We build packing lines for small factories where cartons are still stacked by hand.
We need a self-contained palletizing cell with a collaborative robot arm, which stands between two pallets and can move to another line.

1. Volume: 300 cells a year. It is a mid-priced product: cost matters, but uptime comes first.
2. Load: cartons up to 10 kg, from 200 x 120 to 400 x 300 mm and at least 100 mm high. The arm itself must carry 12 kg at its tool face.
3. Pallets: two of 1200 x 800 x 144 mm, one against each long side of the cell, filled to 1.5 m above the floor.
4. Rate: six cartons a minute over two shifts, each placed within 5 mm.
5. Tool face: ISO 9409-1-50-4-M6, so that other tools fit.
6. Floor space: 900 x 1700 mm with everything fixed to the cell, the arm's swing aside.
7. Moving: at most 250 kg, carried in one piece by a forklift, then levelled and bolted down.
8. Supply: 230 V single phase, 300 W on average, and air at 6 bar.
9. People work beside it without a fence. Below the arm, wherever a finger could be caught, 25 mm must remain (ISO 13854). The emergency stop must be portable to either pallet.
10. Without power, the arm and its load stay where they are. Without supply air, the carton is held for another 5 s.
11. The arm is protected to IP54.
12. The cell finds cartons by its own sight, senses whether each pallet is there, and shows each pallet's state to people in the aisle.
13. Brakes and electronics of every joint can be reached without taking the arm apart.

The designer's answer:

**Reaching two pallets**

The chassis is 600 wide, so a pallet's far edge lies 1100 from the middle. The smallest carton in the far corner has its centre 1040 across and 528 along, or 1166 from the column's axis. The wrist stands 204 above the cups' lips, so it works between 448 and 1704 above the floor.

I take an upper arm of 636, a forearm of 558 and a wrist of 106: 1300 when level. On a fixed pedestal the best shoulder height is 1076, which leaves 628 to climb or drop. The wrist then reaches √(1194² − 628²) + 106 = 1121, or 1132 with its 156 side offset. To keep the camera's view free, the gripper will hold the carton 110 beside the wrist's axis, which must therefore come to 1121 or, with the gripper turned round, to 1220. The first leaves 11 with the arm almost straight, and the second is out of reach. A lift of 500 moves the shoulder between 877 and 1377, and the reach becomes at least 1230, enough for both. The arm therefore stands on a telescopic column.

**What each joint carries**

With 12 kg at full reach, J2 carries 12 × 9.81 × 1.3 = 153 N m, plus an estimated 130 for the arm. J3 comes to about 117. J4, with the gripper turned outward, carries 12 × 9.81 × 0.216 = 25, or about 28 with the wrist itself.

- J1 and J2 have size 32 strain wave gears, 120:1, and 3.2 N m motors. At 75% efficiency J2 holds 3.2 × 121 × 0.75 = 290 N m without end, against 283.
- J3 has size 25, 100:1, and 1.7 N m: 129 against 117.
- J4 to J6 have size 17, 100:1, and 0.4 N m: 30 against 28 at J4. J5 sees 12 × 9.81 × 0.11 = 13 N m from the off-centre gripper and carton.
- J1 and J6 stand upright and only accelerate. An estimated 40 kg m² brought to 120°/s in 0.4 s asks J1 for 210 N m.

The gears' peak limits are 353, 157 and 54 N m. Their full-life ratings of 137, 67 and 24 are exceeded with the arm level, so life depends on the mean load of the cycle. J2's estimated 200 is close to the 216 allowed, so its life over two shifts has to be worked out.

One joint size throughout would save two sets of parts. But a size 32 gear and motor weigh 4.75 kg against 0.79, which would put 11.9 kg more into J4 to J6, as much as the payload.

**One joint, built round a hole**

Output flange, gear, motor, brake, encoders and drive board sit in that order on one hollow axis. The crossed roller bearing takes the tilting moment; its rating is to be confirmed with the gear's supplier. Power, bus and camera lines pass through the centre tube, so J1 and J6 can turn ±270° without outside loops for them.

A toothed brake alone stops dead and shocks the gear. Here four pins rise among the spokes of a light ratchet, which slips on the shaft while a friction disc comes up to speed. The disc of J2 holds 2 × 0.15 × 260 N × 0.045 m × 121 = 425 N m, and up to 570 with a friction of 0.2. That is above the gear's 353 for repeated peaks, so an emergency stop counts on its higher limit for rare shocks, to be confirmed with the supplier. The brake engages when current fails.

**Links**

Housings, elbow and tubes are A356 sand castings. At 300 cells a year, sand patterns avoid dies for these large hollow shapes. They ask for cores, draft and 2 mm of stock on the machined seats. The upper arm is waisted to 101 with a 4.5 wall: 283 N m gives about 9 MPa, so the castable wall decides. Seams are spigots with radial screws, an O-ring and a rubber band over the heads. The forearm's root, which bears the elbow's moment, is bonded in place of the O-ring and has sixteen M4.

**The column**

Three 6063 extrusions, 154, 136 and 118 square, slide on acetal pads. Size 15 rails with carriages 24 high, on two sides of both stages, would widen the column to 238; the pads need a gap of 3.

The upper stage's pad rows stand 139 apart, so 283 N m loads them with 2040 N: 0.9 MPa over 94 x 24. Screws set 0.06 of play, which gives about 1 mm of rock at the tool over both stages.

A two-stage ball screw lifts 8 mm a turn. A 1 N m motor through 2.4:1 gives 2π × 2.4 / 0.008 = 1885 N before losses, and is rated at 1500. Weight and pad friction ask an estimated 1130 to 1370 N. That margin is thin: if tests show more friction, the gearbox needs a higher ratio. At 80 mm/s the column moves between layers, not for every carton.

**Holding a carton**

Eight 40 mm cups in two adjustable rows cover 166 x 104 at their closest. At 0.5 bar of vacuum they pull about 500 N against 98 N of weight. Fingers would need gaps between stacked cartons. The gripper sits 110 off the flange's axis; centred, its 300 long plate would cover the camera. Plate and tray are 260 wide, just enough for the rows' whole travel: at 315 they would overlap the energy chain by about 3 over the pallet's inner row.

The ejector sucks on without current. A 5 litre receiver falling from 5.5 to 3.5 bar gives 10 litres, or 6 s at 100 l/min before the hose's pressure drop.

**A chassis that forks can lift**

An 8 mm deck on welded 30 mm square tube carries the column between two sheet steel cabinets. Openings 175 and 170 wide pass under the rails, 112 above the floor. Levelled but not yet bolted, the cell resists tipping with 200 × 9.81 × 0.282 = 553 N m, against 283 from the level arm.

Frame, panels and brackets are sawn, or laser cut and bent, without tooling. Caps, pads and bands repeat often enough to be moulded. Gears, motors, bearings, lift drive, camera, control box and switchgear are bought.

**Cables and hoses**

The arm cable and air hose climb an energy chain beside the column. Its fixed end sits 585 above the floor, on a cover 600 high. If both were 20 lower, the loop would sink to about 20 above the deck at the lower hard stop, too little for a finger. Air continues outside the arm in conduit, so a hose can be changed without opening joints. Where the forks enter, cables under the deck run above their lifting faces.

**Assembly and service**

The chassis is welded and coated, then the column is built from inside out and bolted on. Each gear, shaft and bearing set enters its housing as a cartridge; brake and boards follow from the cap side. The arm is joined from the base up, with each line threaded before its seam closes. In service, four screws free a cap, and brake and boards come off in reverse.

**Check against the brief**

- Volume: the processes suit 300 a year. Uptime: open, as is the gears' life. Cost: not costed.
- Load: 12 kg on the flange's axis isn't shown, as J2's 290 are too close to an estimated 283; the arm's share must be worked out from its masses. With the carton turned outward, 12 × 9.81 × 0.11 = 13 N m are added: J2 needs 296 against 290 and J3 130 against 129, so both need stronger motors, or a control that keeps that pose brief.
- Cartons: the smallest fits under all cups. Tilting of the largest is to be tested.
- Pallets: outer reach and height met, with 10 mm spare at the gripper's worst angle. Clearance beside a full neighbouring stack is to be tested. Over the inner row on the chain's side, with the pallet touching the deck, the tray's edge comes to 300 + 60 − 130 = 230 from the middle and the chain's to 205: 25 are left for the chain's sway, which is to be tested. Beside the air receiver inner rows are missed: the tray meets it in a first layer under about 150 high, and can meet the hose on its top until the stack is about 270 high. Low cartons must leave out these places. Before release the receiver must move to an end of the cell; a bracket that keeps it clear of lamps, pendant and anchor bolts, and a held way for its hose, have to be worked out.
- Rate: to be tested. Two half turns of J1, with ramps of 0.4 s, take 3.8 of the 10 s. Slowed to 0.6 m/s at full reach they take 2π × 1.3 / 0.6 = 14 s, so with people near the arm must turn less, or drawn in.
- Placing within 5 mm: to be tested; the column uses about 1.
- Tool face: met, with four M6 on a 50 circle, pilot 31.5 and dowel 6.
- Floor space: met, about 800 x 1525 of 900 x 1700, or 1525 + 130 = 1655 long with the receiver at an end.
- Mass: about 200 kg, to be weighed.
- Moving: met for forks about 480 apart. A hand pallet truck doesn't fit. The anchor plates' lips stand 5 above the floor; steel shims, delivered with the cell, fill that gap before they are bolted.
- Supply: 230 V and 6 bar met; the 300 W average is to be measured.
- People: 688 − 663 = 25 mm remains under the arm plate, with nothing for tolerances, so the inner section must become longer by these. The energy chain's fixed end, 20 higher than the loop's 20 mm gap would allow, lifts the loop by half of that: about 20 + 10 = 30 remain above the deck at the lower hard stop, met by calculation. The stop is on a pendant with 5 m of cable, met: round a pallet to its far corner it is about 2.5 m. Contact forces are missed at full speed: J1 swings the tool at 2.1 × 1.3 = 2.7 m/s, and ISO/TS 15066 lets 12 kg touch a chest at about 0.6. Scanners must slow the arm near people; forces and rate are then to be tested, as there are no torque sensors.
- Power loss: narrowly missed. The joint brakes hold by calculation, but J2's motor can first turn about 81° until a spoke meets a pin, and the tool then sinks by up to 15 mm at full reach, or about 25 if J3 and J4 do the same. Spring-applied friction brakes, which grip at any angle, must replace pins and ratchets; that they fit the joints, and how far the arm sinks until they close, is to be tested. The buyer must be asked if the drop that remains is acceptable. The lift brake's torque is to be confirmed. Air loss: narrowly missed at full suction. The 5 m of hose, with the usual 4 mm bore, lose about 0.6 bar, so 5 × (2 − 0.6) = 7 litres last 4.2 s against 5. The receiver must be lengthened to hold 7 litres, which gives about 5.9 s.
- IP54: to be tested, once base foot, tool flange, camera neck and camera cover get the seals they lack.
- Sight: camera fitted, to be tested. Pallet sensors and lamps: met, one of each per pallet.
- Service access: met, behind each cap's four screws.

Other weak spots: the joints have only software limits. The camera line and outer hose bend tightly near the ends of the wrist's range, which must be narrowed to suit their smallest bend radii. The hose's slack loop beside the arm's foot can bulge about 80 past the deck's edge and rub on a high stack. Before release it needs a spring retainer, tried over J1's whole turn, because a hose worn through also empties the receiver and can drop the carton. The outer sills at both ends of the chassis meet their corner posts with their upper half only. The model doesn't have the changes named above yet: it still shows the receiver where the tray meets it and the brakes with pins and ratchets, and it lacks the scanners, the hose's spring retainer and the anchor plates' shims.

design.py (build123d, millimetres) builds the pieces and their assembly, and ends with product, the parts list, where each made piece names the folder of its shop programs. Its other words: bodies: what moves as one, the first standing still; joins: how the copies of a body hold; joints: a tree, each at 0 in the pose drawn; after: joints that move first; holds_by: the pair that keeps a setting, or hand, or load; stops: copies that meet at the end of a range; loops: pins that close a linkage; couples: gears, screws, belts and cables; order: each copy with the way it comes from, and how far; show: about six seconds of the product at work; limp: a chain's hinge; bends: pressed aside as the other moves; yearly: how many are made in a year; spec: the ratings, loads, sizes and flows of such a product; drives: what moves each axis; tools: tool points with their payload; unit: two parts of one bought reducer or screw; harnesses: wires and cables with their ends, holds and runs, cut to length. Part 1 of 5:

FILE: design.py
"""Palletizing cell: a 12 kg six-axis collaborative arm on a lifting column, with chassis, cabinets and suction gripper."""

import functools
import math
from dataclasses import dataclass, replace

from build123d import *


# ---- Axes
SHOULDER_HEIGHT, UPPER_ARM, FOREARM, WRIST_OFFSET, WRIST_LENGTH, TOOL_LENGTH = 165.2, 636.1, 557.9, 156.3, 106, 113.2
ARM_FOOT, STROKE = 700, 500  # the arm's foot above the floor with the column down
OVERRUN, BUFFER_GIVE = 12, 4  # from each limit switch to its hard stop; the buffers' squeeze under the middle section
TRAVEL = STROKE + 2 * OVERRUN
LIFT, J1, J2, J3, J5, J6 = 320, 99, 6.5, 114, 90, 116  # the pose drawn; at this lift the chain's whole links meet its bracket
J4 = 90 - J2 - J3  # the tool hangs plumb

# ---- Threads and fits
PITCH = {2: 0.4, 3: 0.5, 4: 0.7, 5: 0.8, 6: 1, 8: 1.25, 10: 1.5, 12: 1.75}
CLEAR = {2: 2.4, 3: 3.4, 4: 4.5, 5: 5.5, 6: 6.6, 8: 9, 10: 11}
CAP_HEAD = {2: (3.8, 1.5), 3: (5.5, 2.5), 4: (7, 3), 5: (8.5, 4), 6: (10, 5), 8: (13, 6), 10: (16, 8)}  # ISO 4762: head, key
SMALL_KEY = {3: 2, 4: 2.5, 5: 3, 6: 4}  # ISO 7380 and ISO 10642
SINK = 2.24  # ISO 10642 head, in thread diameters
SLIP, BOND, TIGHT, SEAT, LEAD = 0.06, 0.08, 0.04, 0.01, 0.5  # spigot play, glue gap, press fit, bearing seat k5, lead-in
RETAINED, CORD, CORD_CHAMFER = 0.03, 1, 1.4  # play for retaining compound; a seam's O-ring, squeezed 18% in the socket's chamfer


# ---- Lines from joint to joint
@dataclass(frozen=True)
class Bundle:
    contacts: int  # and wires, side by side, for each pole of the motor supply
    wire: str
    d: float
    grommet: int


TRUNK, BRANCH, CAMERA_CABLE_D = Bundle(4, "AWG18", 6.8, 26), Bundle(2, "AWG22", 4.4, 16), 2  # up to the elbow, and behind its fuse


# ---- Joints: z runs from the output's mating face to the cap
@dataclass(frozen=True)
class Size:
    name: int
    ratio: int
    d: float  # across the seams
    hub: float  # mating face to the port's axis
    port: float  # axis to the port's face
    blend: float
    band: float  # width of the seam band and length of the spigot
    socket: float
    screw: int
    screws: int
    seam_screw: int  # lengths
    gear_screw: int
    gear_d: float
    gear_z: float
    gear_l: float
    gear_pcd: float
    spline_d: float
    spline_l: float
    spline_pcd: float
    flex_d: float
    plate: float
    bearing: int
    journal: float
    bearing_d: float
    stator_d: float
    stator_l: float
    stator_bore: float
    shaft_bore: float
    tube_d: float
    brake: float  # the radius from which the brake pack is laid out
    pivot_x: float  # of the brake's lever
    preload_r: float
    waves: int  # of the brake's wave washer
    wave_t: float
    hoop: float  # width of the ratchet's ring
    disc_t: float  # of the disc spring that presses it
    cap_post: int

    r = property(lambda s: s.d / 2 + 1)
    room = property(lambda s: s.r - CAST_WALL)
    post_r = property(lambda s: s.r - 9)
    board_r = property(lambda s: s.room - 1.2)
    notch_x = property(lambda s: s.board_r - s.band - 2)
    clip_x = property(lambda s: s.board_r - 4.8)  # the camera line's clip, on the notch's side
    plug_x = property(lambda s: s.tube_d / 2 + s.band - 2)  # the drive board's two line sockets, either side of the tube
    tail_d = property(lambda s: s.journal - 1)  # under rotor and ratchet
    slip_d = property(lambda s: s.tail_d + 2 * s.hoop)
    tip_d = property(lambda s: s.tail_d - 2)  # the seats of the two encoder rings, on shaft and tube
    neck_d = property(lambda s: s.tube_d - 2)
    line = property(lambda s: TRUNK if s.name == 32 else BRANCH)  # the one in its tube
    port_line = property(lambda s: BRANCH if s.name == 17 else TRUNK)
    motor_y = property(lambda s: s.post_r - s.band / 2)
    brake_x = property(lambda s: 8 - s.brake - SOLENOID_BACK)
    floor_z = property(lambda s: s.gear_z - FLANGE_WEB)
    race_z = property(lambda s: s.gear_z + s.spline_l + 2)
    brim_z = property(lambda s: s.gear_z + s.gear_l)
    seat_z = property(lambda s: s.brim_z + s.plate)
    stator_z = property(lambda s: s.seat_z + 1)
    wall_z = property(lambda s: s.stator_z + s.stator_l + 1)
    deck = property(lambda s: s.wall_z + END_WALL)
    lead_z = property(lambda s: s.wall_z - 6)
    encoder_z = property(lambda s: s.deck + RING_T + LOW_POST)
    neck_z = property(lambda s: s.encoder_z + BOARD_T + SENSOR_ROOM)
    drive_z = property(lambda s: s.encoder_z + BOARD_T + MID_POST)
    coupling_z = property(lambda s: s.drive_z + BOARD_T + min(s.cap_post - 3, 18))  # of the camera line's plug pair
    boss_z = property(lambda s: s.drive_z + BOARD_T + s.cap_post)
    top = property(lambda s: s.boss_z + CAP_WALL + NOTCH_DEPTH)
    rim_z = property(lambda s: s.hub + s.d / 2 + s.blend + 1)  # the slanted rim's highest point


SIZE_32 = Size(32, ratio=120, d=148, hub=87, port=93, blend=4.5, band=13, socket=136, screw=5, screws=12, seam_screw=12, gear_screw=45,
               gear_d=142, gear_z=9, gear_l=44, gear_pcd=132, spline_d=110, spline_l=15, spline_pcd=100, flex_d=82, plate=6,
               bearing=6809, journal=45, bearing_d=58, stator_d=115, stator_l=50, stator_bore=74, shaft_bore=35, tube_d=32,
               brake=34, pivot_x=34, preload_r=53, waves=8, wave_t=0.5, hoop=3, disc_t=0.8, cap_post=35)
SIZE_25 = Size(25, ratio=100, d=116, hub=68, port=75, blend=4.5, band=11, socket=106, screw=4, screws=8, seam_screw=10, gear_screw=35,
               gear_d=110, gear_z=8, gear_l=37, gear_pcd=102, spline_d=85, spline_l=12, spline_pcd=77, flex_d=63, plate=5,
               bearing=6807, journal=35, bearing_d=47, stator_d=85, stator_l=35, stator_bore=53, shaft_bore=28, tube_d=26,
               brake=22, pivot_x=24, preload_r=39, waves=5, wave_t=0.6, hoop=3, disc_t=0.7, cap_post=25)
SIZE_17 = Size(17, ratio=100, d=86, hub=49, port=57, blend=3, band=9, socket=78, screw=3, screws=8, seam_screw=8, gear_screw=30,
               gear_d=80, gear_z=6, gear_l=32, gear_pcd=74, spline_d=60, spline_l=10, spline_pcd=54, flex_d=44, plate=4,
               bearing=6805, journal=25, bearing_d=37, stator_d=60, stator_l=18, stator_bore=37, shaft_bore=19, tube_d=18,
               brake=12, pivot_x=15.5, preload_r=27, waves=4, wave_t=0.4, hoop=2.5, disc_t=0.5, cap_post=15)
SIZES = (SIZE_32, SIZE_25, SIZE_17)
FORE_ROOT = replace(SIZE_17, name="wide", band=14, socket=74, screw=4, screws=16, seam_screw=12)  # the seam that bears the elbow's moment, bonded and screwed
CAST_WALL, STOCK, LEDGE = 3.5, 2, 1  # STOCK: left on castings for machining; LEDGE: cast step round the milled deck
BAND_T, BAND_GRIP, BAND_SEAM, COLLAR, MOUTH = 1.2, 0.2, 0.4, 2, 2.6  # the housing begins at MOUTH, just clear of the output flange's collar
FLANGE_WEB, OUTPUT_SCREW, BRIM, BEARING_W, SEAL_W, SEAL_RIM, END_WALL = 11.5, 20, 3, 7, 4, 3.5, 6
TUBE_WALL, TUBE_SHOULDER, TUBE_BOSS, TUBE_SKIM, BUSH_FLANGE = 2, 3.5, 3, 0.3, 1.5
BUSH_GRIP, BUSH_PLAY = 0.1, 0.12  # pressing in closes the thin bush's bore by the whole grip; the play is what is left then
ENCODER_WEB, ENCODER_RIM, ENCODER_PLAY, SENSOR_ROOM, RING_NUT, RING_NUT_PITCH, RING_NUT_PEG = 1.5, 2.7, 0.02, 2, 2.5, 0.5, 1.2
CABLE_WAY, LEAD_GROOVE, WINDING = 14, 9, 3
RIM_SLANT, CAP_SLANT, GASKET_H, GASKET_LIP = 16, 13, 4, 1.3
FREE_GASKET_H, FREE_GASKET_SLANT = 4.7, 12.75  # the cap squeezes the soft wedge by 10 to 15% all round
CAP_WALL, CAP_DRAFT, CAP_EDGE, CAP_DISH, CAP_GROOVE, NOTCH_DEPTH, NOTCH_W = 2.3, 2, 7, 1, 1, 6, 7
BOARD_T, LOW_POST, MID_POST, POST_AF, POST_STUD, LOW_STUD = 1.6, 14, 8, 5.5, 6, 8
BOARD_NOTCH, ENCODER_PLUG_Y, BRAKE_PLUG_Y, EDGE_CLIP_Y, EDGE_CLIP_GRIP, EDGE_CLIP_T = 26, -6, 15, 3, 2.5, 0.8
LEVER_WAY_R, LEVER_WAY_W, LEVER_WAY_ANGLE = 10, 8, 100  # the encoder board's slot over the brake lever, its radius beyond Size.brake
REPEATER, REPEATER_Y = (28, 12, 6), -60  # on J1's drive board
# Brake pack: radii beyond Size.brake, heights above the deck
RING_T, DISC_T, LINING_T, WAVE_H, FREE_WAVE_H, SLIDER_T, LEVER_T, RATCHET_T = 2, 2, 0.5, 1.5, 2.5, 2, 1, 1.5
BRAKE_RECESS = LINING_T + DISC_T + WAVE_H
RATCHET_TIP, GUIDE_R, CATCH_R, RING_BORE, DISC_R, SLIDER_BORE, SLIDER_R, SOLENOID_BACK = 7.5, 5.5, 6, 9, 13, 1.5, 16, 23
SLIDER_Z, BRAKE_STROKE, PIVOT_Z, RATCHET_Z, LEVER_Z, SOLENOID_Z = 2, 2, 7, 8, 10, 18
LOBE_W, TAB_W, GUIDE_D, GUIDE_HEAD_D, CATCH_D, CATCH_HEAD_D, PIVOT_D = 1, 7, 3.5, 5, 4, 5, 2
SPOKE_ROOT, SPOKE_TIP, SPOKE_BLEND, THRUST_T, DISC_SPRING_H, SLIP_PLAY = 4.5, 2, 2, 0.8, 1, 0.2
TAB_WAY, RETAINER, RETAINER_GROOVE = (4, 1.3), (2, 0.6), (0.4, 0.7)  # the washers' keyway, wide and deep; the retaining ring and its groove, radial and axial
SLIP_Z, MOTOR_RING_Z = RATCHET_Z - THRUST_T, RATCHET_Z + RATCHET_T + THRUST_T + DISC_SPRING_H
SPRING_D, SPRING_WIRE, SPRING_COILS, SPRING_FREE = 4.6, 0.3, 5, 8
SOLENOID, PLUNGER_D = (14, 16, 22), 6

# ---- Base and links
BASE_D, BASE_RIM, BASE_PCD, BASE_WALL, SCALLOP, GLAND_Z, GLAND_FACE, GLAND_FOOT = 196, 12, 170, 6, 19, 36, 90, -23
BASE_H = SHOULDER_HEIGHT - SIZE_32.hub
UPPER_SIDE = SIZE_32.port + SIZE_32.hub
FORE_SIDE = WRIST_OFFSET - SIZE_17.hub - SIZE_17.port
ELBOW_RISE, ELBOW_PORT = UPPER_SIDE - SIZE_25.hub - FORE_SIDE, 77
UPPER_ROWS = [(SIZE_32.port, SIZE_32.d), (120, 133), (160, 114), (205, 105), (300, 101), (420, 101), (512, 106), (UPPER_ARM - SIZE_25.port, SIZE_25.d)]  # from the axis, across
FORE_ROWS = [(ELBOW_PORT, SIZE_17.d), (110, 80), (152, 77), (290, 74), (435, 77), (470, 80), (FOREARM - SIZE_17.port, SIZE_17.d)]
UPPER_STRAP, UPPER_CONDUIT, FORE_STRAP, FORE_CONDUIT = 105, 82, 77, 72
HOLDERS = {"Shoulder holder": (UPPER_STRAP, UPPER_CONDUIT, 205, -10, 0),  # strap, stand-off, height, the eye's swivel outward and sideways
           "Upper arm holder": (UPPER_STRAP, UPPER_CONDUIT, 512, 30, 0),
           "Forearm holder": (FORE_STRAP, FORE_CONDUIT, 152, 30, 17), "Wrist holder": (FORE_STRAP, FORE_CONDUIT, 435, 0, 0)}
TUBE_CAST_WALL, CONDUIT_D, CLAMP_W = 4.5, 27, 22
HOSE_CLIP_Z = 30  # on the last joint, between the loop for J4 and J5 and the loop for J6

# ---- End module, camera and gripper: z runs from J6's mating face toward the work, x toward the camera
TOOL_FACE = TOOL_LENGTH - SIZE_17.hub
END_L, END_BORE, END_PCD, END_FLAT, LIGHT_W, LIGHT_T, SOCKET_Z, SOCKET_ANGLES = 51, 66, 73, 41, 5, 3, 20, (150, 210)
LIGHT_Z = END_L - LIGHT_W - 0.6  # the tool flange seats on metal whatever the extruded sheet's thickness; clear silicone fills the gap
ISO_FACE, ISO_PCD, ISO_PILOT, ISO_DOWEL, ISO_BOSS = 63, 50, 31.5, 6, 6  # ISO 9409-1-50-4-M6
IO_POST, IO_POST_R = 6, 25
IO_SOCKETS = {"J1": (-13, 0), "J2": (15, 0), "J3": (14, 10), "J4": (14, -10), "J5": (-12, 16), "J6": (-12, -16), "J7": (22, 0)}  # line, camera, buttons, tool sockets, camera cable
POD_X, POD, POD_CORNER, POD_TOP, POD_SEAM, POD_END, POD_WALL, NECK_W, NECK_TOP = 80, (52, 60), 17, 6, 50, 118, 2, 24, 17
POD_SCREW_Y, POD_SCREW_Z, BUTTON_D, WINDOW_D, WINDOW_T = 24, (24, 42), 10, 34, 2
POD_PANEL, SIDE_PANEL, BUTTON_PANEL = 0.6, (20, 37), (15, 41.5)  # depth of the sunk panels; their width, and the middle of their round end
FACE_T, FACE_RIM, LENS_WAY, SENSOR_EYE = 1, 3, 14, (13.5, 15, 5)
CAMERA_POST, CAMERA_POST_Y, CAMERA_FOOT, CAMERA_L = 30, 14, 2, 33.5
GRIPPER, GRIPPER_X, GRIPPER_CORNER, ADAPTER_L, GRIPPER_PLATE, GRIPPER_POST, TRAY_T = (300, 260), -110, 30, 18, 4, 45, 1.5
GRIPPER_Z = TOOL_FACE + ADAPTER_L
TRAY_Z = GRIPPER_Z + GRIPPER_PLATE + GRIPPER_POST
CUP_D, CUP_H, CUP_PITCH, CUP_ROW, CUP_TRAVEL, RAIL, RAIL_L = 40, 22, 42, 32, 80, 20, 190
EJECTOR, EJECTOR_X, CARTON = (40, 70, 22), -100, (190, 105, 115)

# ---- Chassis and cabinets, in the cell's frame: the column stands on the z axis
DECK, DECK_Z, DECK_T = (600, 1350), 150, 8
TUBE, TUBE_T, SKIRT_T, CLEARANCE, CORNER_LIFT, SPINE_X, BEAM_Y = 30, 3, 3, 30, 15, 75, 140
LEGS = ((-675, -290), (-115, 195), (365, 675))  # between them go a forklift's tines, set 480 apart; nothing hangs below the rails there
SIDE_X, END_Y, RAIL_Z = DECK[0] / 2 - SKIRT_T - TUBE / 2, DECK[1] / 2, DECK_Z - DECK_T - TUBE / 2
UNDER_RAIL = RAIL_Z - TUBE / 2
MAINS_LANE, ENCODER_LANE, MOTOR_LANE = -32, 0, 32  # the cables under the deck run between the spine's rails and through its beams
RECEIVER_AT, RECEIVER_D, RECEIVER_L, RECEIVER_FOOT, RECEIVER_Z = (230, 440), 130, 410, 2, 100  # on the deck behind the switch cabinet, clear of the chain's loop
ANCHOR_W, ANCHOR_T, ANCHOR_LIP, ANCHOR_Z, ANCHOR_PITCH, GUSSET = 180, 3, 38, 5, 27, (29, 22)
STOP, STOP_Y, STOP_T, SENSOR_X, SENSOR_WAY, SENSOR_WAY_D = (100, 100, 120), 572, 3, 50, 634, 16
SENSOR_BACK, SENSOR_NOSE, SENSOR_L = 12, 8, 38  # the sensor looks through the stop, out of a pallet's reach
SHEET, CABINET_X, CABINET_TOP, FOOT_W = 1.5, 137, 650, 25
LAMP_CABINET, SWITCH_CABINET, DOOR_DEPTH = (-END_Y, -180), (120, END_Y), 17
FRAME_X = DOOR_DEPTH + 1 - CABINET_X
LAMP, LAMP_X, LAMP_Z, LENS_H, LENS_PITCH, LENS_FLUTES = (88, 36, 182), 85, 550, 24, 30, 8
VENT, VENT_AT, CABLE_PORT, GROMMET_AT, GROMMET_D = (78, 70), (-340, 490), (124, 50), (110, 176), 26
COVER_Y, COVER_DEPTH, CHAIN_COVER_TOP = 115, 56, 600  # the cover on the chain's side stays below the lowered bracket
ISOLATOR_AT, HANDLE_AT, HINGE_ZS, DOOR_SWING = (580, 520), (185, 397), (230, 570), 110
STUD_L, STUD_FLANGE = 12, 1
ENTRY, ENTRY_SCREW_X, ENTRY_SCREW_ZS, BOX_INLET = (184, 12, 54), 85, (164, 190), (10, 178)
RETURN_W, HANDLE_FLATS, ISOLATOR_SCREW_PITCH = 22, 20.1, 36
CONTROL_BOX, CONTROL_BOX_Y = (220, 340, 400), -430
PANEL_X, PANEL_T, PANEL_YS, PANEL_TOP, DIN_ZS, DIN_L = 108, 2.5, (170, 640), 620, (520, 320), 430
PANEL_SPACER = round(CABINET_X - SHEET - PANEL_X - PANEL_T)
DIN_W, DIN_H = 35, 7.5  # top-hat rail EN 60715
CLIP_FOOT = 3
PENDANT, PENDANT_X, PENDANT_Z = (270, 45, 205), 35, 400
PENDANT_LEAD_X, STOP_AT, BUMPER, BUMPER_RISE = -105, (-92, 182), 50, 4  # the lead leaves the lower right corner downward
HOLDER_LIP, HOOK, HOOK_T, HOOK_Z = 30, (40, 115), 3, 365
COIL_R, COIL_TURNS, COIL_PITCH = 105, 7, 10  # the pendant's 5 m of cable hang loose on the hook

# ---- Column, drawn down
OUTER, MIDDLE, INNER, COLUMN_WALL, INNER_WALL, OUTER_CORNER, MIDDLE_CORNER, GLIDE = 154, 136, 118, 6, 5, 6, 20, 3
SECTION_WALL = {OUTER: COLUMN_WALL, MIDDLE: COLUMN_WALL, INNER: INNER_WALL}
INNER_CORNER = MIDDLE_CORNER - COLUMN_WALL - GLIDE
COLUMN_PLATE, COLUMN_FOOT, OUTER_PORT, INNER_PORT = 12, (OUTER, 210), 70, 47
OUTER_ZS, MIDDLE_ZS, INNER_ZS = (DECK_Z + COLUMN_PLATE, 642), (168, 662), (216, ARM_FOOT - COLUMN_PLATE)  # the arm plate stays a finger's 25 (ISO 13854) above all
ARM_PLATE, WIPER_T = 186, 1
# Each moving section slides by its four outer flats, which are milled straight and parallel within 0.03, in two rows of greased pads that stand still in the section round it.
# Every pad has a steel backing: on two sides it lies on a shim picked to suit the raw wall, on the other two screws set the play and take up wear from outside
# The pads span the flats, with their screws beside the section's stiff corners and a rim of wall above the upper row
PAD, STOP_PAD, PAD_PEGS, PAD_PEG_D, PEG_PLAY, PEG_GRIP, PAD_END, PAD_RIM = (94, 24, 1.5), (80, 12, 2), 24, 8, 0.1, 0.2, 1, 8
BACKING_T, SHIM_T, PAD_PLAY, PAD_SCREWS, PAD_SCREW_D, SUNK = 1, 0.5, 0.06, 80, 12, 0.3  # SUNK: screw heads under the flats
FLOAT, SHOULDER_SCREW, FLOAT_PLAY = 0.75, (6, 10), 0.1  # both ball nuts slide so far each way on their plates, held by shoulder screws ISO 7379
STUB_D, STUB_L, HUB_D, HUB_WEB, KEY, KEYSEAT, KEYWAY = 12, 20, 20, 4, (4, 16), 2.5, 1.8  # the spindle's end in the gearbox's hollow shaft, key DIN 6885 A
OUTER_ROWS, MIDDLE_ROWS = ((inside[0] + TRAVEL / 2 + PAD_END + STOP_PAD[1] + PAD[1] / 2, zs[1] - PAD_RIM - PAD[1] / 2)  # the rising section's stop pads meet the lower row
                           for zs, inside in ((OUTER_ZS, MIDDLE_ZS), (MIDDLE_ZS, INNER_ZS)))
SPINDLE_X, MOTOR_X, GEARBOX_H, CARRIER_Z, NUT_PLATE_Z, SPINDLE_LEAD, LIFT_RATIO = -24, 27, 36, 204, 300, 4, 2.4
CHAIN_X, CHAIN_Y, CHAIN_FIXED_Z, BRACKET_T, BRACKET_X, BRACKET_H = 185, -85, 585, 4, 163, 36  # the chain hangs from the bracket
CHAIN, CHAIN_ROOM, CHAIN_PITCH, CHAIN_TURN, CHAIN_PIN, CHAIN_END_H, CHAIN_EAR = (40, 26), (32, 19), 30.5, 20, 8, 20, 24
CHAIN_R = CHAIN_PITCH / 2 / math.sin(math.radians(CHAIN_TURN / 2))
CHAIN_PLAY = 55  # a link turns so far either way before its crossbars meet the next one's; the lugs that keep the loop's radius are left off
FALLING_LINKS, RISING_LINKS = 4, 17  # straight links before and after the loop, from the fixed end
CABLE_LANE, HOSE_LANE = (-6, 11.4), (9, 6.2)  # across the chain: place and width of the clamp

X, Y, Z = Vector(1, 0, 0), Vector(0, 1, 0), Vector(0, 0, 1)


# ---- Features that many pieces share
@dataclass
class Bore:
    """A drilled hole. With thread (its length), d is the thread's size."""
    at: Vector
    along: Vector
    d: float
    depth: float
    thread: float = 0
    sink: float = 0
    ream: bool = False
    fine: float = 0

    pitch = property(lambda b: b.fine or PITCH[b.d])
    core = property(lambda b: b.d - b.pitch if b.thread else b.d)


def tapped(at, along, d, grip):
    """A blind thread for a screw that goes in by grip."""
    thread = math.ceil(2 * (grip + 1.5 * PITCH[d])) / 2
    return Bore(at, along, d, thread + math.ceil(4 * PITCH[d]) / 2, thread)


def polar(r, angle, z=0):
    return Vector(r * math.cos(math.radians(angle)), r * math.sin(math.radians(angle)), z)


def circle_of(count, r, z=0):
    """Evenly spaced points that straddle the x axis."""
    return [polar(r, (k + 0.5) * 360 / count, z) for k in range(count)]


def corners(x, y, z=0):
    return [Vector(i * x, j * y, z) for i in (-1, 1) for j in (-1, 1)]


def drill(bores):
    tools = []
    for b in bores:
        half = [(0, 0), (b.sink / 2, 0), (b.d / 2, (b.sink - b.d) / 2)] if b.sink else [(0, 0), (b.d / 2, 0)]
        if b.thread and b.thread < b.depth:
            half += [(b.d / 2, b.thread), (b.core / 2, b.thread), (b.core / 2, b.depth), (0, b.depth + 0.3 * b.core)]
        else:
            half += [(b.d / 2, b.depth), (0, b.depth)]
        tools.append(Plane(b.at, z_dir=b.along) * Solid.revolve(Face(Wire.make_polygon([(r, 0, z) for r, z in half])), 360, Axis.Z))
    add(tools, mode=Mode.SUBTRACT)


def turned(half, mode=Mode.ADD, on=Plane.XY):
    """Revolves a half section of (radius, height) or (radius, height, chamfer) about the plane's normal."""
    points = []
    for before, corner, after in zip(half[-1:] + half, half, half[1:] + half[:1]):
        here = Vector(corner[:2])
        points += [here + (Vector(p[:2]) - here).normalized() * corner[2] for p in (before, after)] if len(corner) > 2 else [here]
    with BuildSketch(Plane(on.origin, -on.x_dir, on.y_dir)) as section:
        with BuildLine():
            Polyline(*points, close=True)
        make_face()
    revolve(section.sketch, Axis(on.origin, on.z_dir), mode=mode)


def ring(bore, d, z0, z1, mode=Mode.ADD, on=Plane.XY):
    turned([(bore / 2, z0), (d / 2, z0), (d / 2, z1), (bore / 2, z1)], mode, on)


def block(x0, x1, y0, y1, z0, z1, corner=0, mode=Mode.ADD, on=Plane.XY, taper=0):
    with BuildSketch(on.offset(z0)) as plan:
        with Locations(((x0 + x1) / 2, (y0 + y1) / 2)):
            RectangleRounded(abs(x1 - x0), abs(y1 - y0), corner) if corner else Rectangle(abs(x1 - x0), abs(y1 - y0))
    extrude(plan.sketch, z1 - z0, mode=mode, taper=taper)


def prism(points, z0, z1, mode=Mode.ADD, on=Plane.XY):
    with BuildSketch(on.offset(z0)) as plan:
        with BuildLine():
            Polyline(*points, close=True)
        make_face()
    extrude(plan.sketch, z1 - z0, dir=on.z_dir, mode=mode)


def hexagon(flats, z0, z1, mode=Mode.ADD):
    with BuildSketch(Plane.XY.offset(z0)) as plan:
        RegularPolygon(flats / 2, 6, major_radius=False)
    extrude(plan.sketch, z1 - z0, mode=mode)


def fold(a, b, out, up, t, height):
    """A square bend with an inner radius of t, from the edge a to b of a sheet's inner face; its leg ends at height above that face."""
    a, b = Vector(a), Vector(b)
    with BuildSketch(Plane(a, out, out.cross(up))) as section:
        with Locations((0, t)):
            Circle(2 * t)
            Circle(t, mode=Mode.SUBTRACT)
            Rectangle(2 * t, 2 * t, align=(Align.MIN, Align.MAX), mode=Mode.INTERSECT)
        if height > t:
            with Locations((t, t)):
                Rectangle(t, height - t, align=Align.MIN)
    extrude(section.sketch, (b - a).length, dir=(b - a).normalized())


def at(x=0, y=0, z=0):
    return Plane((x, y, z), X, Z)


def socket_holes(s, face):
    """The countersunk screw circle of a seam. face: the mating face, its normal out of the socket."""
    ways = [face.from_local_coords(p) - face.origin for p in circle_of(s.screws, 1)]
    return [Bore(face.origin - face.z_dir * s.band / 2 + w * (s.d / 2 - BAND_T), -w, CLEAR[s.screw], (s.d - s.socket) / 2, sink=SINK * s.screw) for w in ways]


def cut_socket(s, face):
    """A seam's female half: spigot bore with the O-ring's chamfer, rebate for the band, and screw circle."""
    turned([(0, 0), (s.socket / 2 + CORD_CHAMFER, 0), (s.socket / 2, -CORD_CHAMFER), (s.socket / 2, -s.band - LEAD), (0, -s.band - LEAD)], Mode.SUBTRACT, face)
    ring(s.d - 2 * BAND_T, s.d + 2, -s.band, 0, Mode.SUBTRACT, face)
    drill(socket_holes(s, face))


# ---- Joint housings, caps and bands
def port_face(s):
    return Plane((s.port, 0, s.hub), Z, X)


def slanted(s, high, slant):
    """The plane that falls away from the port's side of the barrel."""
    return Plane((0, 0, high - s.r * math.tan(math.radians(slant))), X, Z).rotated((0, -slant, 0))


def rim_plane(s):
    return slanted(s, s.rim_z, RIM_SLANT)


def cap_plane(s):
    return slanted(s, s.rim_z + GASKET_H, CAP_SLANT)


def gear_threads(s):
    return [tapped(p, Z, s.screw, s.race_z + s.gear_screw - s.seat_z) for p in circle_of(s.screws, s.gear_pcd / 2, s.seat_z)]


def post_threads(s):
    return [tapped(p, -Z, 3, LOW_STUD - RING_T) for p in circle_of(4, s.post_r, s.deck)]


def housing_skin(s, z0, z1, port):
    """Barrel and side port, blended into each other."""
    with BuildPart() as skin:
        ring(0, 2 * s.r, z0, z1)
        ring(0, s.d, -s.port, port - s.port, on=port_face(s))
        fillet([e for e in skin.edges() if e.geom_type not in (GeomType.LINE, GeomType.CIRCLE)], s.blend)
    return skin.part


def port_room(s, port):
    """The cored hollow of the port: it opens into the barrel above the deck, and a groove leads the wires past the stator."""
    with BuildPart() as room:
        ring(0, s.socket - 2 * STOCK, -s.port, port - s.port, on=port_face(s))
        ring(0, 2 * s.r, 0, s.deck + STOCK, Mode.SUBTRACT)
        block(s.stator_d / 2 + CAST_WALL, s.r + 4, -CABLE_WAY / 2, CABLE_WAY / 2, max(s.seat_z + 4, s.hub - 14), s.deck + STOCK + 1, corner=3)
        block(s.stator_d / 2 - 2 * CAST_WALL, s.stator_d / 2 + CAST_WALL + 2, -LEAD_GROOVE / 2, LEAD_GROOVE / 2, s.seat_z - STOCK - 1, s.lead_z + 4, corner=1.5)  # the stator's leads slide in along here
    return room.part


def make_housing(s):
    wall_bore, recess = s.brake + RING_BORE, s.brake + DISC_R + 0.2
    with BuildPart() as housing:
        add(housing_skin(s, MOUTH, s.rim_z + 1, s.port))
        split(bisect_by=rim_plane(s), keep=Keep.BOTTOM)
        turned([(0, MOUTH), (s.gear_d / 2 + LEAD, MOUTH), (s.gear_d / 2, MOUTH + LEAD), (s.gear_d / 2, s.seat_z), (s.stator_d / 2, s.seat_z, LEAD),
                (s.stator_d / 2, s.wall_z), (wall_bore, s.wall_z), (wall_bore, s.deck - BRAKE_RECESS), (recess, s.deck - BRAKE_RECESS), (recess, s.deck),
                (s.room - LEDGE, s.deck), (s.room - LEDGE, s.deck + STOCK), (s.room, s.deck + STOCK), (s.room, s.top), (0, s.top)], Mode.SUBTRACT)
        add(port_room(s, s.port), mode=Mode.SUBTRACT)
        cut_socket(s, port_face(s))
        drill(gear_threads(s) + post_threads(s))
    return housing.part


def cap_dome(s, inset):
    """The cap's outside, or with an inset of one wall its inside."""
    low = 2 * cap_plane(s).origin.Z - s.rim_z - GASKET_H - 2
    r, top, dish = s.r - inset, s.top - inset, s.post_r - 8
    with BuildPart() as dome:
        turned([(0, low), (r, low), (r - (top - low) * math.tan(math.radians(CAP_DRAFT)) / 2, top), (dish, top), (dish - 2, top - CAP_DISH),
                (dish - 2 - CAP_GROOVE, top - CAP_DISH), (dish - 3.5 - CAP_GROOVE, top - 0.2), (0, top - 0.2)])
        fillet(dome.edges().filter_by(GeomType.CIRCLE).group_by(Axis.Z)[-1].sort_by(SortBy.RADIUS)[-1], CAP_EDGE - inset)
    return dome.part


def cap_notches(s, grow):
    """The four screw notches in the cap's edge, or grown by one wall the bosses behind them."""
    with BuildPart() as notches:
        with BuildSketch(Plane.XY.offset(s.top - NOTCH_DEPTH - grow)):
            with PolarLocations(s.post_r + 8, 4, 45):
                SlotCenterToCenter(16, NOTCH_W + 2 * grow)
        extrude(amount=NOTCH_DEPTH + grow + 1, taper=-CAP_DRAFT)
    return notches.part


def cap_room(s):
    with BuildPart() as room:
        add(cap_dome(s, CAP_WALL))
        add(cap_notches(s, CAP_WALL), mode=Mode.SUBTRACT)
    return room.part


def make_cap(s):
    with BuildPart() as cap:
        add(cap_dome(s, 0))
        add(cap_room(s), mode=Mode.SUBTRACT)
        add(cap_notches(s, 0), mode=Mode.SUBTRACT)
        split(bisect_by=cap_plane(s), keep=Keep.TOP)
        drill([Bore(p, Z, CLEAR[3], CAP_WALL) for p in circle_of(4, s.post_r, s.boss_z)])
    return cap.part


def make_cap_gasket(s):
    """The slanted light band between housing and cap; its lip stands inside the cap."""
    free = slanted(s, s.rim_z + FREE_GASKET_H, FREE_GASKET_SLANT)
    with BuildPart() as gasket:
        for r, top in ((s.r, cap_plane(s)), (s.r - 0.4, free), (s.r - CAP_WALL - 0.3, free.offset(GASKET_LIP))):  # band, bead and lip
            ring(2 * s.room - 1, 2 * r, s.deck - 10, s.top)
            split(bisect_by=top, keep=Keep.BOTTOM)
        split(bisect_by=rim_plane(s), keep=Keep.TOP)
    return gasket.part


def make_seam_band(s):
    """Clings in its groove and shuts the screw holes."""
    with BuildPart() as band:
        ring(s.d - 2 * (BAND_T + BAND_GRIP), s.d, -s.band, 0)
    return band.part


def make_link_band(s):
    """At the links' ends a second seam runs round the band."""
    with BuildPart() as band:
        add(make_seam_band(s))
        turned([(s.d / 2 - BAND_SEAM, -0.4 * s.band), (s.d / 2, BAND_SEAM - 0.4 * s.band), (s.d / 2, -BAND_SEAM - 0.4 * s.band)], Mode.SUBTRACT)
    return band.part


def make_seam_ring(s):
    with BuildPart() as cord:
        Torus((s.socket + CORD) / 2, CORD / 2)
    return cord.part


# ---- Drive train
def flange_threads(s):
    grip = s.seam_screw - (s.d - s.socket) / 2 + BAND_T
    return [tapped(w * (s.socket / 2) - Z * s.band / 2, -w, s.screw, grip) for w in circle_of(s.screws, 1)]


def flange_holes(s):
    return [Bore(polar(s.spline_pcd / 2, k * 360 / s.screws, s.floor_z), Z, CLEAR[s.screw], FLANGE_WEB) for k in range(s.screws)]


def flange_section(s):
    spigot, hub, hollow = (s.socket - SLIP) / 2, s.gear_d / 2 - SEAL_RIM, (s.spline_pcd + CAP_HEAD[s.screw][0]) / 2 + LEAD
    seat, tube, foot = (s.bearing_d + RETAINED) / 2, s.tube_d / 2 - LEAD, s.gear_z - BEARING_W - 0.3  # the rear bearing alone locates the shaft
    return [(hollow, -s.band), (spigot, -s.band, LEAD), (spigot, 0), (s.d / 2, 0), (s.d / 2, COLLAR), (hub, COLLAR), (hub, s.gear_z + 2, LEAD),
            ((s.spline_d + SLIP) / 2, s.gear_z + 2, LEAD), ((s.spline_d + SLIP) / 2, s.gear_z), (seat, s.gear_z, LEAD), (seat, foot), (seat - 2, foot),
            (seat - 2, s.floor_z + TUBE_SHOULDER), (tube, s.floor_z + TUBE_SHOULDER, 0.2), (tube, -s.band), (tube + TUBE_BOSS, -s.band), (tube + TUBE_BOSS, s.floor_z), (hollow, s.floor_z)]


def make_output_flange(s):
    with BuildPart() as flange:
        turned(flange_section(s))
        drill(flange_threads(s) + flange_holes(s))
    return flange.part


def tube_section(s):
    """Pressed into the flange's boss; the far end has the bush's journal, and a threaded neck for the encoder ring."""
    r, seat, journal = s.tube_d / 2, (s.tube_d + TIGHT) / 2 - LEAD, (s.tube_d - TUBE_SKIM) / 2
    shoulder, skim, top = s.floor_z + TUBE_SHOULDER, s.encoder_z - 2, s.neck_z + ENCODER_WEB + RING_NUT
    return [(r - TUBE_WALL, -s.band, LEAD), (seat, -s.band, LEAD), (seat, shoulder), (r, shoulder), (r, skim - 1), (journal, skim), (journal, s.neck_z),
            (s.neck_d / 2, s.neck_z), (s.neck_d / 2, top, 0.35), (r - TUBE_WALL, top, 0.3)]


def make_centre_tube(s):
    with BuildPart() as tube:
        turned(tube_section(s))
    return tube.part


def bush_section(s):
    bore, seat = (s.tube_d - TUBE_SKIM + BUSH_GRIP + BUSH_PLAY) / 2, (s.tube_d + BUSH_GRIP) / 2 + 1
    return [(bore, 0, 0.3), (seat, 0, 0.3), (seat, BOARD_T), (seat + 1, BOARD_T), (seat + 1, BOARD_T + BUSH_FLANGE), (bore, BOARD_T + BUSH_FLANGE)]


def make_tube_bush(s):
    """Centres the encoder board on the tube before the posts are tightened, and then steadies the tube's far end. The encoder ring shuts it in."""
    with BuildPart() as bush:
        turned(bush_section(s))
    return bush.part


def peg_key_holes(d):
    return [Bore(Vector(side * (d + RING_NUT) / 2, 0, RING_NUT), -Z, RING_NUT_PEG, RING_NUT) for side in (-1, 1)]


def make_ring_nut(d):
    with BuildPart() as nut:
        ring(d, d + 2 * RING_NUT, 0, RING_NUT)
        drill(peg_key_holes(d))
    return nut.part


def plate_holes(s):
    return [Bore(p, -Z, CLEAR[s.screw], s.plate) for p in circle_of(s.screws, s.gear_pcd / 2, s.seat_z)]


def plate_section(s):
    rim, seat, seal, foot = (s.gear_d - SLIP) / 2, (s.bearing_d + RETAINED) / 2, s.journal / 2 + SEAL_RIM, s.brim_z - LEAD
    return [(seat, foot - BEARING_W, LEAD), (seat + 2.5, foot - BEARING_W, LEAD), (seat + 2.5, s.brim_z), (rim, s.brim_z), (rim, s.seat_z, LEAD),
            (seal, s.seat_z, LEAD), (seal, foot), (seat, foot)]


def make_bearing_plate(s):
    with BuildPart() as plate:
        turned(plate_section(s))
        drill(plate_holes(s))
    return plate.part


def shaft_section(s, stock=0):
    """stock: left on the journals and the cam's seat for grinding."""
    journal, cam, collar, tail = (s.journal + SEAT) / 2 + stock, (s.journal + 2 + TIGHT) / 2 + stock, s.journal / 2 + 1.75, s.tail_d / 2
    nose, shoulder, step = s.gear_z - BEARING_W, s.brim_z - LEAD - BEARING_W, s.deck + MOTOR_RING_Z
    end = step + ENCODER_WEB + RING_NUT
    return [(s.shaft_bore / 2, nose), (journal, nose, LEAD), (journal, s.gear_z), (cam, s.gear_z, 0.3), (cam, s.gear_z + s.spline_l), (collar, s.gear_z + s.spline_l),
            (collar, shoulder), (journal, shoulder), (journal, s.stator_z + WINDING), (tail, s.stator_z + WINDING), (tail, step, 0.3), (s.tip_d / 2, step),
            (s.tip_d / 2, end, 0.35), (s.shaft_bore / 2, end)]


def retainer_groove(s):
    """Its diameter, and the heights of its two flanks."""
    foot = s.deck + SLIP_Z - RETAINER[1]
    return s.tail_d - 2 * RETAINER_GROOVE[0], foot, foot + RETAINER_GROOVE[1]


def tab_way(s):
    """The keyway's floor, from the middle of its round end."""
    return Plane((s.tail_d / 2 - TAB_WAY[1], 0, s.deck + SLIP_Z - 1), Z, X)


def make_rotor_shaft(s):
    root, *flanks = retainer_groove(s)
    with BuildPart() as shaft:
        turned(shaft_section(s))
        ring(root, s.journal, *flanks, Mode.SUBTRACT)
        with BuildSketch(tab_way(s)):
            SlotCenterPoint((LOW_POST, 0), (0, 0), TAB_WAY[0])
        extrude(amount=2 * TAB_WAY[1], mode=Mode.SUBTRACT)
    return shaft.part


def make_circular_spline(s):
    with BuildPart() as spline:
        turned([(s.flex_d / 2 + 0.2, s.gear_z), (s.spline_d / 2, s.gear_z, LEAD), (s.spline_d / 2, s.gear_z + s.spline_l), (s.flex_d / 2 + 0.2, s.gear_z + s.spline_l)])
        drill(spline_threads(s))
    return spline.part


def spline_threads(s):
    return [Bore(b.at + Z * FLANGE_WEB, Z, s.screw, s.spline_l, s.spline_l) for b in flange_holes(s)]


def race_holes(s):
    return [Bore(p, Z, CLEAR[s.screw], s.gear_l) for p in circle_of(s.screws, s.gear_pcd / 2, s.race_z)]


def make_flexspline(s):
    r, rim, boss = s.flex_d / 2, (s.gear_d - SLIP) / 2, s.spline_d / 2 + 2
    with BuildPart() as hat:
        turned([(r - 0.5, s.gear_z + 1), (r, s.gear_z + 1), (r, s.brim_z - 1), (boss, s.brim_z - 1), (boss, s.brim_z - BRIM), (rim, s.brim_z - BRIM),
                (rim, s.brim_z), (boss, s.brim_z), (boss, s.brim_z - 0.5), (r - 0.5, s.brim_z - 0.5)])
        drill(race_holes(s))
    return hat.part


def raceway(s, play):
    r, middle = s.spline_d / 2 - 1 + play, (s.race_z + s.brim_z - BRIM) / 2
    return [(r, middle - 4), (r + 4, middle), (r, middle + 4), (r, s.brim_z - BRIM)]


def make_roller_inner_ring(s):
    bore, foot = s.flex_d / 2 + 1, s.gear_z + s.spline_l
    with BuildPart() as inner:
        turned([(bore, foot), (s.spline_d / 2 - 1, foot), *raceway(s, 0), (bore, s.brim_z - BRIM)])
    return inner.part


def make_roller_outer_ring(s):
    way, rim = raceway(s, 0.04), (s.gear_d - SLIP) / 2
    with BuildPart() as outer:
        turned([(rim, s.race_z), (way[0][0], s.race_z), *way, (rim, s.brim_z - BRIM)])
        drill(race_holes(s))
    return outer.part


def make_wave_generator(s):
    with BuildPart() as cam:
        with BuildSketch(Plane.XY.offset(s.gear_z + 1)):
            Ellipse(s.flex_d / 2 - 0.7, s.flex_d / 2 - 1.4)
            Circle(s.journal / 2 + 1, mode=Mode.SUBTRACT)
        extrude(amount=s.spline_l - 1)
        chamfer(cam.edges().filter_by(GeomType.CIRCLE), 0.3)
    return cam.part


def ball_track(r):
    return [(r, 0), (r, BEARING_W / 2 - 1), (r + 1, BEARING_W / 2), (r, BEARING_W / 2 + 1), (r, BEARING_W)]


def make_bearing_inner_ring(s):
    r = s.journal / 2
    with BuildPart() as inner:
        turned([(r, 0, 0.3), *ball_track(r + 1.9), (r, BEARING_W, 0.3)])
    return inner.part


def make_bearing_outer_ring(s):
    with BuildPart() as outer:
        turned([(s.bearing_d / 2, 0, 0.3), *ball_track(s.journal / 2 + 1.94), (s.bearing_d / 2, BEARING_W, 0.3)])
    return outer.part


def lip_seal(d):
    r, lip = d / 2 + 0.12, d / 2 - SEAL_RIM  # the rubber case has the oversize of DIN 3760
    with BuildPart() as seal:
        turned([(lip + 0.6, 0), (r, 0), (r, SEAL_W), (r - 1, SEAL_W), (r - 1, 1), (lip + 1.4, 1), (lip + 0.8, SEAL_W - 0.5), (lip, SEAL_W - 0.5), (lip, SEAL_W - 1.5)])
    return seal.part


def make_output_seal(s):
    return lip_seal(s.gear_d)


def make_shaft_seal(s):
    return lip_seal(s.journal + 2 * SEAL_RIM)


def make_stator(s):
    r, bore, top = (s.stator_d - BOND) / 2, s.stator_bore / 2, s.stator_l
    with BuildPart() as stator:  # the stack, with its potted winding heads
        turned([(bore + 1, 0, 1), (r - 1.5, 0, 1), (r - 1.5, WINDING), (r, WINDING), (r, top + 1, LEAD), (r - 2, top + 1), (r - 2, top), (bore + 1, top, 1),
                (bore + 1, top - WINDING), (bore, top - WINDING), (bore, WINDING), (bore + 1, WINDING)])
    return stator.part


def make_rotor(s):
    r = s.stator_bore / 2 - 0.6
    with BuildPart() as rotor:
        with BuildSketch(Plane.XY.offset(WINDING)):
            Circle(r)
            Circle((s.tail_d + BOND) / 2, mode=Mode.SUBTRACT)
            with PolarLocations(r, 10):  # gaps between the magnets
                Rectangle(4, 1.5, mode=Mode.SUBTRACT)
        extrude(amount=s.stator_l - 2 * WINDING)
        chamfer(rotor.edges().filter_by(GeomType.CIRCLE).group_by(SortBy.RADIUS)[0], 0.2)
    return rotor.part


def encoder_ring(seat, d, rim):
    """A magnet track on a steel carrier, whose web a ring nut clamps."""
    with BuildPart() as disc:
        ring(seat + ENCODER_PLAY, d, 0, rim)
        ring(0, seat + 2 * RING_NUT + 2, ENCODER_WEB, rim, Mode.SUBTRACT)
    return disc.part


def make_motor_encoder_ring(s):
    return encoder_ring(s.tip_d, s.tail_d + 14, ENCODER_RIM)


def make_output_encoder_ring(s):
    return encoder_ring(s.neck_d, s.neck_d + 16, ENCODER_WEB + 1)


def board_blank(s, notch, hole):
    """A round board about the centre tube, cut away for the solenoid and for the wires from the port."""
    with BuildPart() as board:
        with BuildSketch() as plan:
            Circle(s.board_r)
            with Locations((SOLENOID[0] - s.brake - SOLENOID_BACK + 1, 0)):
                RectangleRounded(s.r, SOLENOID[1] + 2, 1.5, align=(Align.MAX, Align.CENTER), mode=Mode.SUBTRACT)
            with Locations((notch, 0)):
                RectangleRounded(s.r, BOARD_NOTCH, 4, align=(Align.MIN, Align.CENTER), mode=Mode.SUBTRACT)
            Circle(hole / 2, mode=Mode.SUBTRACT)
            with Locations(*circle_of(4, s.post_r)):
                Circle(1.6, mode=Mode.SUBTRACT)
        extrude(plan.sketch, BOARD_T)
    return board.part


def make_encoder_board(s):
    with BuildPart() as board:
        add(board_blank(s, s.notch_x - 1, s.tube_d + 2))
        with BuildSketch():  # the lever's bow rises into this slot when the brake falls
            with BuildLine() as bow:
                CenterArc((0, 0), s.brake + LEVER_WAY_R, 180 - LEVER_WAY_ANGLE / 2, LEVER_WAY_ANGLE)
            SlotArc(bow.wire(), LEVER_WAY_W)
        extrude(amount=BOARD_T, mode=Mode.SUBTRACT)
    return board.part


def make_drive_board(s):
    return board_blank(s, s.notch_x, s.line.grommet)


def grommet_ways(line):
    """For the line and for the camera's cable."""
    return [Bore(Vector(x, 0, BOARD_T + 1), -Z, d, BOARD_T + 3) for x, d in ((-CAMERA_CABLE_D / 2 - 0.5, line.d), (line.d / 2 + 0.5, CAMERA_CABLE_D))]


def make_usb_repeater():
    with BuildPart() as repeater:
        block(-REPEATER[0] / 2, REPEATER[0] / 2, -REPEATER[1] / 2, REPEATER[1] / 2, 0, REPEATER[2], corner=1)
    return repeater.part


def make_edge_clip(d):
    """Grips the drive board's edge, and holds a line that goes to the port."""
    t = EDGE_CLIP_T
    with BuildPart() as clip:
        ring(d, d + 2 * t, -t, BOARD_T + t, on=at(t + d / 2))
        block(-EDGE_CLIP_GRIP, t - 0.1, -2, 2, -t, BOARD_T + t)
        block(-EDGE_CLIP_GRIP, 0, -2, 2, 0, BOARD_T, mode=Mode.SUBTRACT)
    return clip.part


def make_line_grommet(line):
    """Sits in the drive board and holds the cables on the axis, so that their twist ends here and they keep off the tube's mouth."""
    r = line.grommet / 2
    with BuildPart() as grommet:
        turned([(0, -1.3), (r - 0.5, -1.3), (r + 0.6, 0), (r, 0), (r, BOARD_T), (r + 1, BOARD_T), (r + 1, BOARD_T + 1), (0, BOARD_T + 1)])
        drill(grommet_ways(line))
    return grommet.part


# ---- Brake pack; its origin is on the housing's deck
# Without current, four springs lift the sliding plate by 2 against the guide pins' heads, and its four catch pins stand 1.5 deep among the ratchet's four spokes.
# They give 2.1 N there and 3.7 N released. The lever's lobes bear on the plate's diameter, so that it goes down level: the solenoid needs 0.9 N at most over 4.9 to 5.6, and 1.5 N to hold.
# At speed the pins stop only the light ratchet. It slips on the shaft for the hundredths of a second in which plate and disc come up to speed; the disc then does the braking.
def solenoid_holes(s):
    return [Bore(Vector(-s.brake - SOLENOID_BACK - RING_T, 0, SOLENOID_Z + z), X, CLEAR[2], RING_T) for z in (5, 15)]


def pivot_holes(s, y, d, t):
    return [Bore(Vector(s.pivot_x, side * y, PIVOT_Z), -side * Y, d, t + 1, ream=True) for side in (-1, 1)]


def ring_pivots(s):
    return pivot_holes(s, s.brake + DISC_R + 2 * LEVER_T + 0.3 + RING_T, PIVOT_D - 0.02, RING_T)


def lever_pivots(s):
    return [Bore(b.at, b.along, b.d, b.depth) for b in pivot_holes(s, s.brake + DISC_R + 2 * LEVER_T, PIVOT_D + 0.2, LEVER_T)]

def make_preload_ring(s):
    wing, tail, half = abs(ring_pivots(s)[0].at.Y) - 2 * RING_T, RING_T - s.brake - SOLENOID_BACK, SOLENOID[1] / 2
    with BuildPart() as plate:
        with BuildSketch():
            Circle(s.preload_r)
            for angle in (45, -45):  # ears
                RectangleRounded(2 * s.post_r + 7.4, s.band - 1.6, 3.5, rotation=angle)
            with Locations((s.pivot_x, 0)):
                Rectangle(TAB_W, 2 * wing)
            Rectangle(-tail, 2 * half, align=(Align.MAX, Align.CENTER))
            Circle(s.brake + RING_BORE, mode=Mode.SUBTRACT)
            with Locations(*circle_of(4, s.post_r)):
                Circle(CLEAR[3] / 2, mode=Mode.SUBTRACT)
        extrude(amount=RING_T)
        for side in (-1, 1):  # tabs for the lever
            fold((s.pivot_x - TAB_W / 2, side * wing, RING_T), (s.pivot_x + TAB_W / 2, side * wing, RING_T), side * Y, Z, RING_T, LEVER_Z - RING_T)
        fold((tail, -half, RING_T), (tail, half, RING_T), -X, Z, RING_T, SOLENOID_Z + SOLENOID[2] - RING_T)
        drill(solenoid_holes(s) + ring_pivots(s))
    return plate.part


def make_resilient_plate(s):
    """A steel wave washer between friction disc and preload ring. With a friction of 0.15 to 0.2 on both faces of the disc,
    the three sizes slip at 430 to 570, 180 to 240 and 48 to 64 N m: over their loads of 280, 130 and 28, under their gears' shock limits."""
    steps, rise = 8 * s.waves, (WAVE_H + 0.2 - s.wave_t) / 2  # its crests are drawn 0.2 into the ring that they press
    with BuildPart() as washer:
        rims = [Edge.make_spline([polar(s.brake + r, 360 * k / steps, rise + polar(rise, 45 * k).X) for k in range(steps)], periodic=True) for r in (RING_BORE, DISC_R)]
        add(Solid.extrude(Face.make_surface_from_curves(*rims), Z * s.wave_t))
    return washer.part


def make_brake_lining(s):
    with BuildPart() as lining:
        ring(2 * (s.brake + RING_BORE), 2 * (s.brake + DISC_R), 0, LINING_T)
    return lining.part


def guide_seats(s):
    return [Bore(p, -Z, GUIDE_D - 0.5, DISC_T, ream=True) for p in circle_of(4, s.brake + GUIDE_R, DISC_T)]


def make_friction_disc(s):
    with BuildPart() as disc:
        ring(s.journal + 2, 2 * (s.brake + DISC_R), 0, DISC_T)
        drill(guide_seats(s))
    return disc.part


def catch_seats(s):
    return [Bore(polar(s.brake + CATCH_R, a, SLIDER_T), -Z, CATCH_D, SLIDER_T, ream=True) for a in range(0, 360, 90)]


def make_sliding_plate(s):
    with BuildPart() as plate:
        ring(2 * (s.brake + SLIDER_BORE), 2 * (s.brake + SLIDER_R), 0, SLIDER_T)
        drill([*catch_seats(s), *(Bore(p, Z, GUIDE_D + 0.2, SLIDER_T) for p in circle_of(4, s.brake + GUIDE_R))])
    return plate.part


def make_ratchet(s):
    """A star of spring steel. At top speed the three sizes strike with 0.17, 0.11 and 0.03 J, which hoop and spokes take up at 820 MPa and 470 N a pin at most."""
    root, tip = s.slip_d / 2 - 1, s.brake + RATCHET_TIP
    with BuildPart() as ratchet:
        with BuildSketch() as star:
            Circle(s.slip_d / 2)
            with PolarLocations(0, 4, 45):
                Polygon((root, -SPOKE_ROOT / 2), (tip, -SPOKE_TIP / 2), (tip, SPOKE_TIP / 2), (root, SPOKE_ROOT / 2), align=None)
            fillet([v for v in star.vertices() if math.hypot(v.X, v.Y) < tip and abs(v.Y) > 1], SPOKE_BLEND)
            Circle((s.tail_d + SLIP_PLAY) / 2, mode=Mode.SUBTRACT)
        extrude(amount=RATCHET_T)
    return ratchet.part


def make_thrust_washer(s):
    """One on each face of the ratchet. The tab keeps the slip off the encoder ring."""
    with BuildPart() as washer:
        ring(s.tail_d + SLIP_PLAY, s.slip_d, 0, THRUST_T)
        half = (TAB_WAY[0] - SLIP_PLAY) / 2
        block(tab_way(s).origin.X + SLIP_PLAY / 2, s.tail_d / 2 + 1, -half, half, 0, THRUST_T)
    return washer.part


def make_disc_spring(s):
    """With a friction of 0.15 to 0.2 the three sizes of ratchet slip at 5.2 to 6.9, 2.5 to 3.3 and 0.8 to 1.1 N m, just over their friction discs."""
    bore, rim, top = (s.tail_d + SLIP_PLAY) / 2, s.slip_d / 2, DISC_SPRING_H + 0.1  # its edges are drawn 0.1 into the ring and the washer that they press
    with BuildPart() as spring:
        turned([(bore, -0.1), (rim, top - s.disc_t), (rim, top), (bore, s.disc_t - 0.1)])
    return spring.part


def make_retaining_ring(s):
    root, foot, _ = retainer_groove(s)
    with BuildPart() as retainer:
        ring(root, root + 2 * RETAINER[0], foot, foot + RETAINER[1])
    return retainer.part


def make_brake_lever(s):
    outer, inner, start, end, lobe = s.brake + DISC_R, s.brake + RATCHET_TIP + 1, -TAB_W, s.pivot_x + TAB_W / 2, SLIDER_Z + SLIDER_T
    cheek = [(start, LEVER_Z - LEVER_T), (start, lobe + 2), (-LOBE_W / 2, lobe), (LOBE_W / 2, lobe), (LOBE_W / 2 + 3, lobe + 2.5), (s.pivot_x - 4, lobe + 2.5), (s.pivot_x - 2, lobe),
             (end, lobe), (end, LEVER_Z - LEVER_T)]
    with BuildPart() as lever:
        with BuildSketch(Plane.XY.offset(LEVER_Z)):
            Circle(outer - 0.5)
            Rectangle(2 * outer, 2 * outer, align=(Align.MIN, Align.CENTER), mode=Mode.SUBTRACT)
            with Locations((start, 0)):
                Rectangle(end - start, 2 * outer, align=(Align.MIN, Align.CENTER))
            Rectangle(s.brake + SOLENOID_BACK - 2, 10, align=(Align.MAX, Align.CENTER))  # tongue under the solenoid
            Circle(inner, mode=Mode.SUBTRACT)
            Rectangle(2 * outer, 2 * inner, align=(Align.MIN, Align.CENTER), mode=Mode.SUBTRACT)
        extrude(amount=LEVER_T)
        for side in (-1, 1):
            fold((start, side * outer, LEVER_Z), (end, side * outer, LEVER_Z), side * Y, -Z, LEVER_T, LEVER_T)
            prism(cheek, side * (outer + LEVER_T), side * (outer + 2 * LEVER_T), on=Plane.XZ)
        drill(lever_pivots(s))
    return lever.part


GUIDE_HEAD = WAVE_H + SLIDER_Z + SLIDER_T + BRAKE_STROKE
GUIDE_SECTION = [(0, -DISC_T), ((GUIDE_D - 0.47) / 2, -DISC_T, 0.2), ((GUIDE_D - 0.47) / 2, 0), (GUIDE_D / 2, 0), (GUIDE_D / 2, GUIDE_HEAD),
                 (GUIDE_HEAD_D / 2, GUIDE_HEAD), (GUIDE_HEAD_D / 2, GUIDE_HEAD + 1), (0, GUIDE_HEAD + 1)]
CATCH_SECTION = [(0, -0.8), (CATCH_HEAD_D / 2, -0.8), (CATCH_HEAD_D / 2, 0), ((CATCH_D + 0.03) / 2, 0),
                 ((CATCH_D + 0.03) / 2, RATCHET_Z - SLIDER_Z - 0.5, 0.3), (0, RATCHET_Z - SLIDER_Z - 0.5)]


def make_guide_pin():
    with BuildPart() as pin:
        turned(GUIDE_SECTION)
    return pin.part


def make_catch_pin():
    with BuildPart() as pin:
        turned(CATCH_SECTION)
    return pin.part


def make_brake_spring():
    with BuildPart() as spring:
        ring(SPRING_D - 2 * SPRING_WIRE, SPRING_D, 0, WAVE_H + SLIDER_Z)
    return spring.part


SOLENOID_THREADS = [Bore(Vector(-SOLENOID[0] / 2, 0, z), X, 2, 3.6, 3.6) for z in (5, 15)]


def make_solenoid():
    x, y, high = SOLENOID[0] / 2, SOLENOID[1] / 2, SOLENOID[2]
    with BuildPart() as solenoid:
        block(-x, x, -y, y, 0, high)
        block(-x + 3.8, x - 1, -y, y, 1.5, high - 1.5, mode=Mode.SUBTRACT)
        ring(0, 2 * x - 1, 0, high)  # coil
        drill([Bore(Vector(), Z, PLUNGER_D + SLIP, high), *SOLENOID_THREADS])
    return solenoid.part


def make_solenoid_rod():
    tip = LEVER_Z + LEVER_T - SOLENOID_Z
    with BuildPart() as rod:
        turned([(0, tip), (1.5, tip, 0.7), (1.5, tip + 2), (1, tip + 2), (1, 2), (PLUNGER_D / 2, 2), (PLUNGER_D / 2, SOLENOID[2]), (0, SOLENOID[2])])
    return rod.part


# ---- Base and links
BASE_TOP = at(z=BASE_H)
GLAND_SEAT = Plane((0, -GLAND_FACE, GLAND_Z), X, -Y)
GLAND_THREAD = Bore(GLAND_SEAT.origin, Y, 20, 20, 20, fine=1.5)
BASE_BOLTS = [Bore(p, -Z, CLEAR[10], BASE_RIM) for p in circle_of(4, BASE_PCD / 2, BASE_RIM)]
BASE_DOWELS = [Bore(polar(BASE_PCD / 2, a), Z, 6.02, 8, ream=True) for a in (0, 180)]
BASE_SPOT, LOCK_WASHER_T = 18, 1.5


def scallops(grow):
    """The four bolt pockets in the base's cone, or grown by one wall the metal behind them."""
    with BuildPart() as pockets:
        with BuildSketch(Plane.XY.offset(BASE_RIM + 1 - 3 * grow)):
            with PolarLocations(BASE_PCD / 2, 4, 45):
                Circle(SCALLOP / 2 + grow)
                edge = polar(SCALLOP / 2 + grow, 120)
                Polygon((edge.X, -edge.Y), (edge.X + 26, -edge.Y - 15), (edge.X + 26, edge.Y + 15), (edge.X, edge.Y), align=None)
        extrude(amount=BASE_H - SIZE_32.band - BASE_RIM - 1 + 2.5 * grow, taper=-1 if not grow else 0)
    return pockets.part
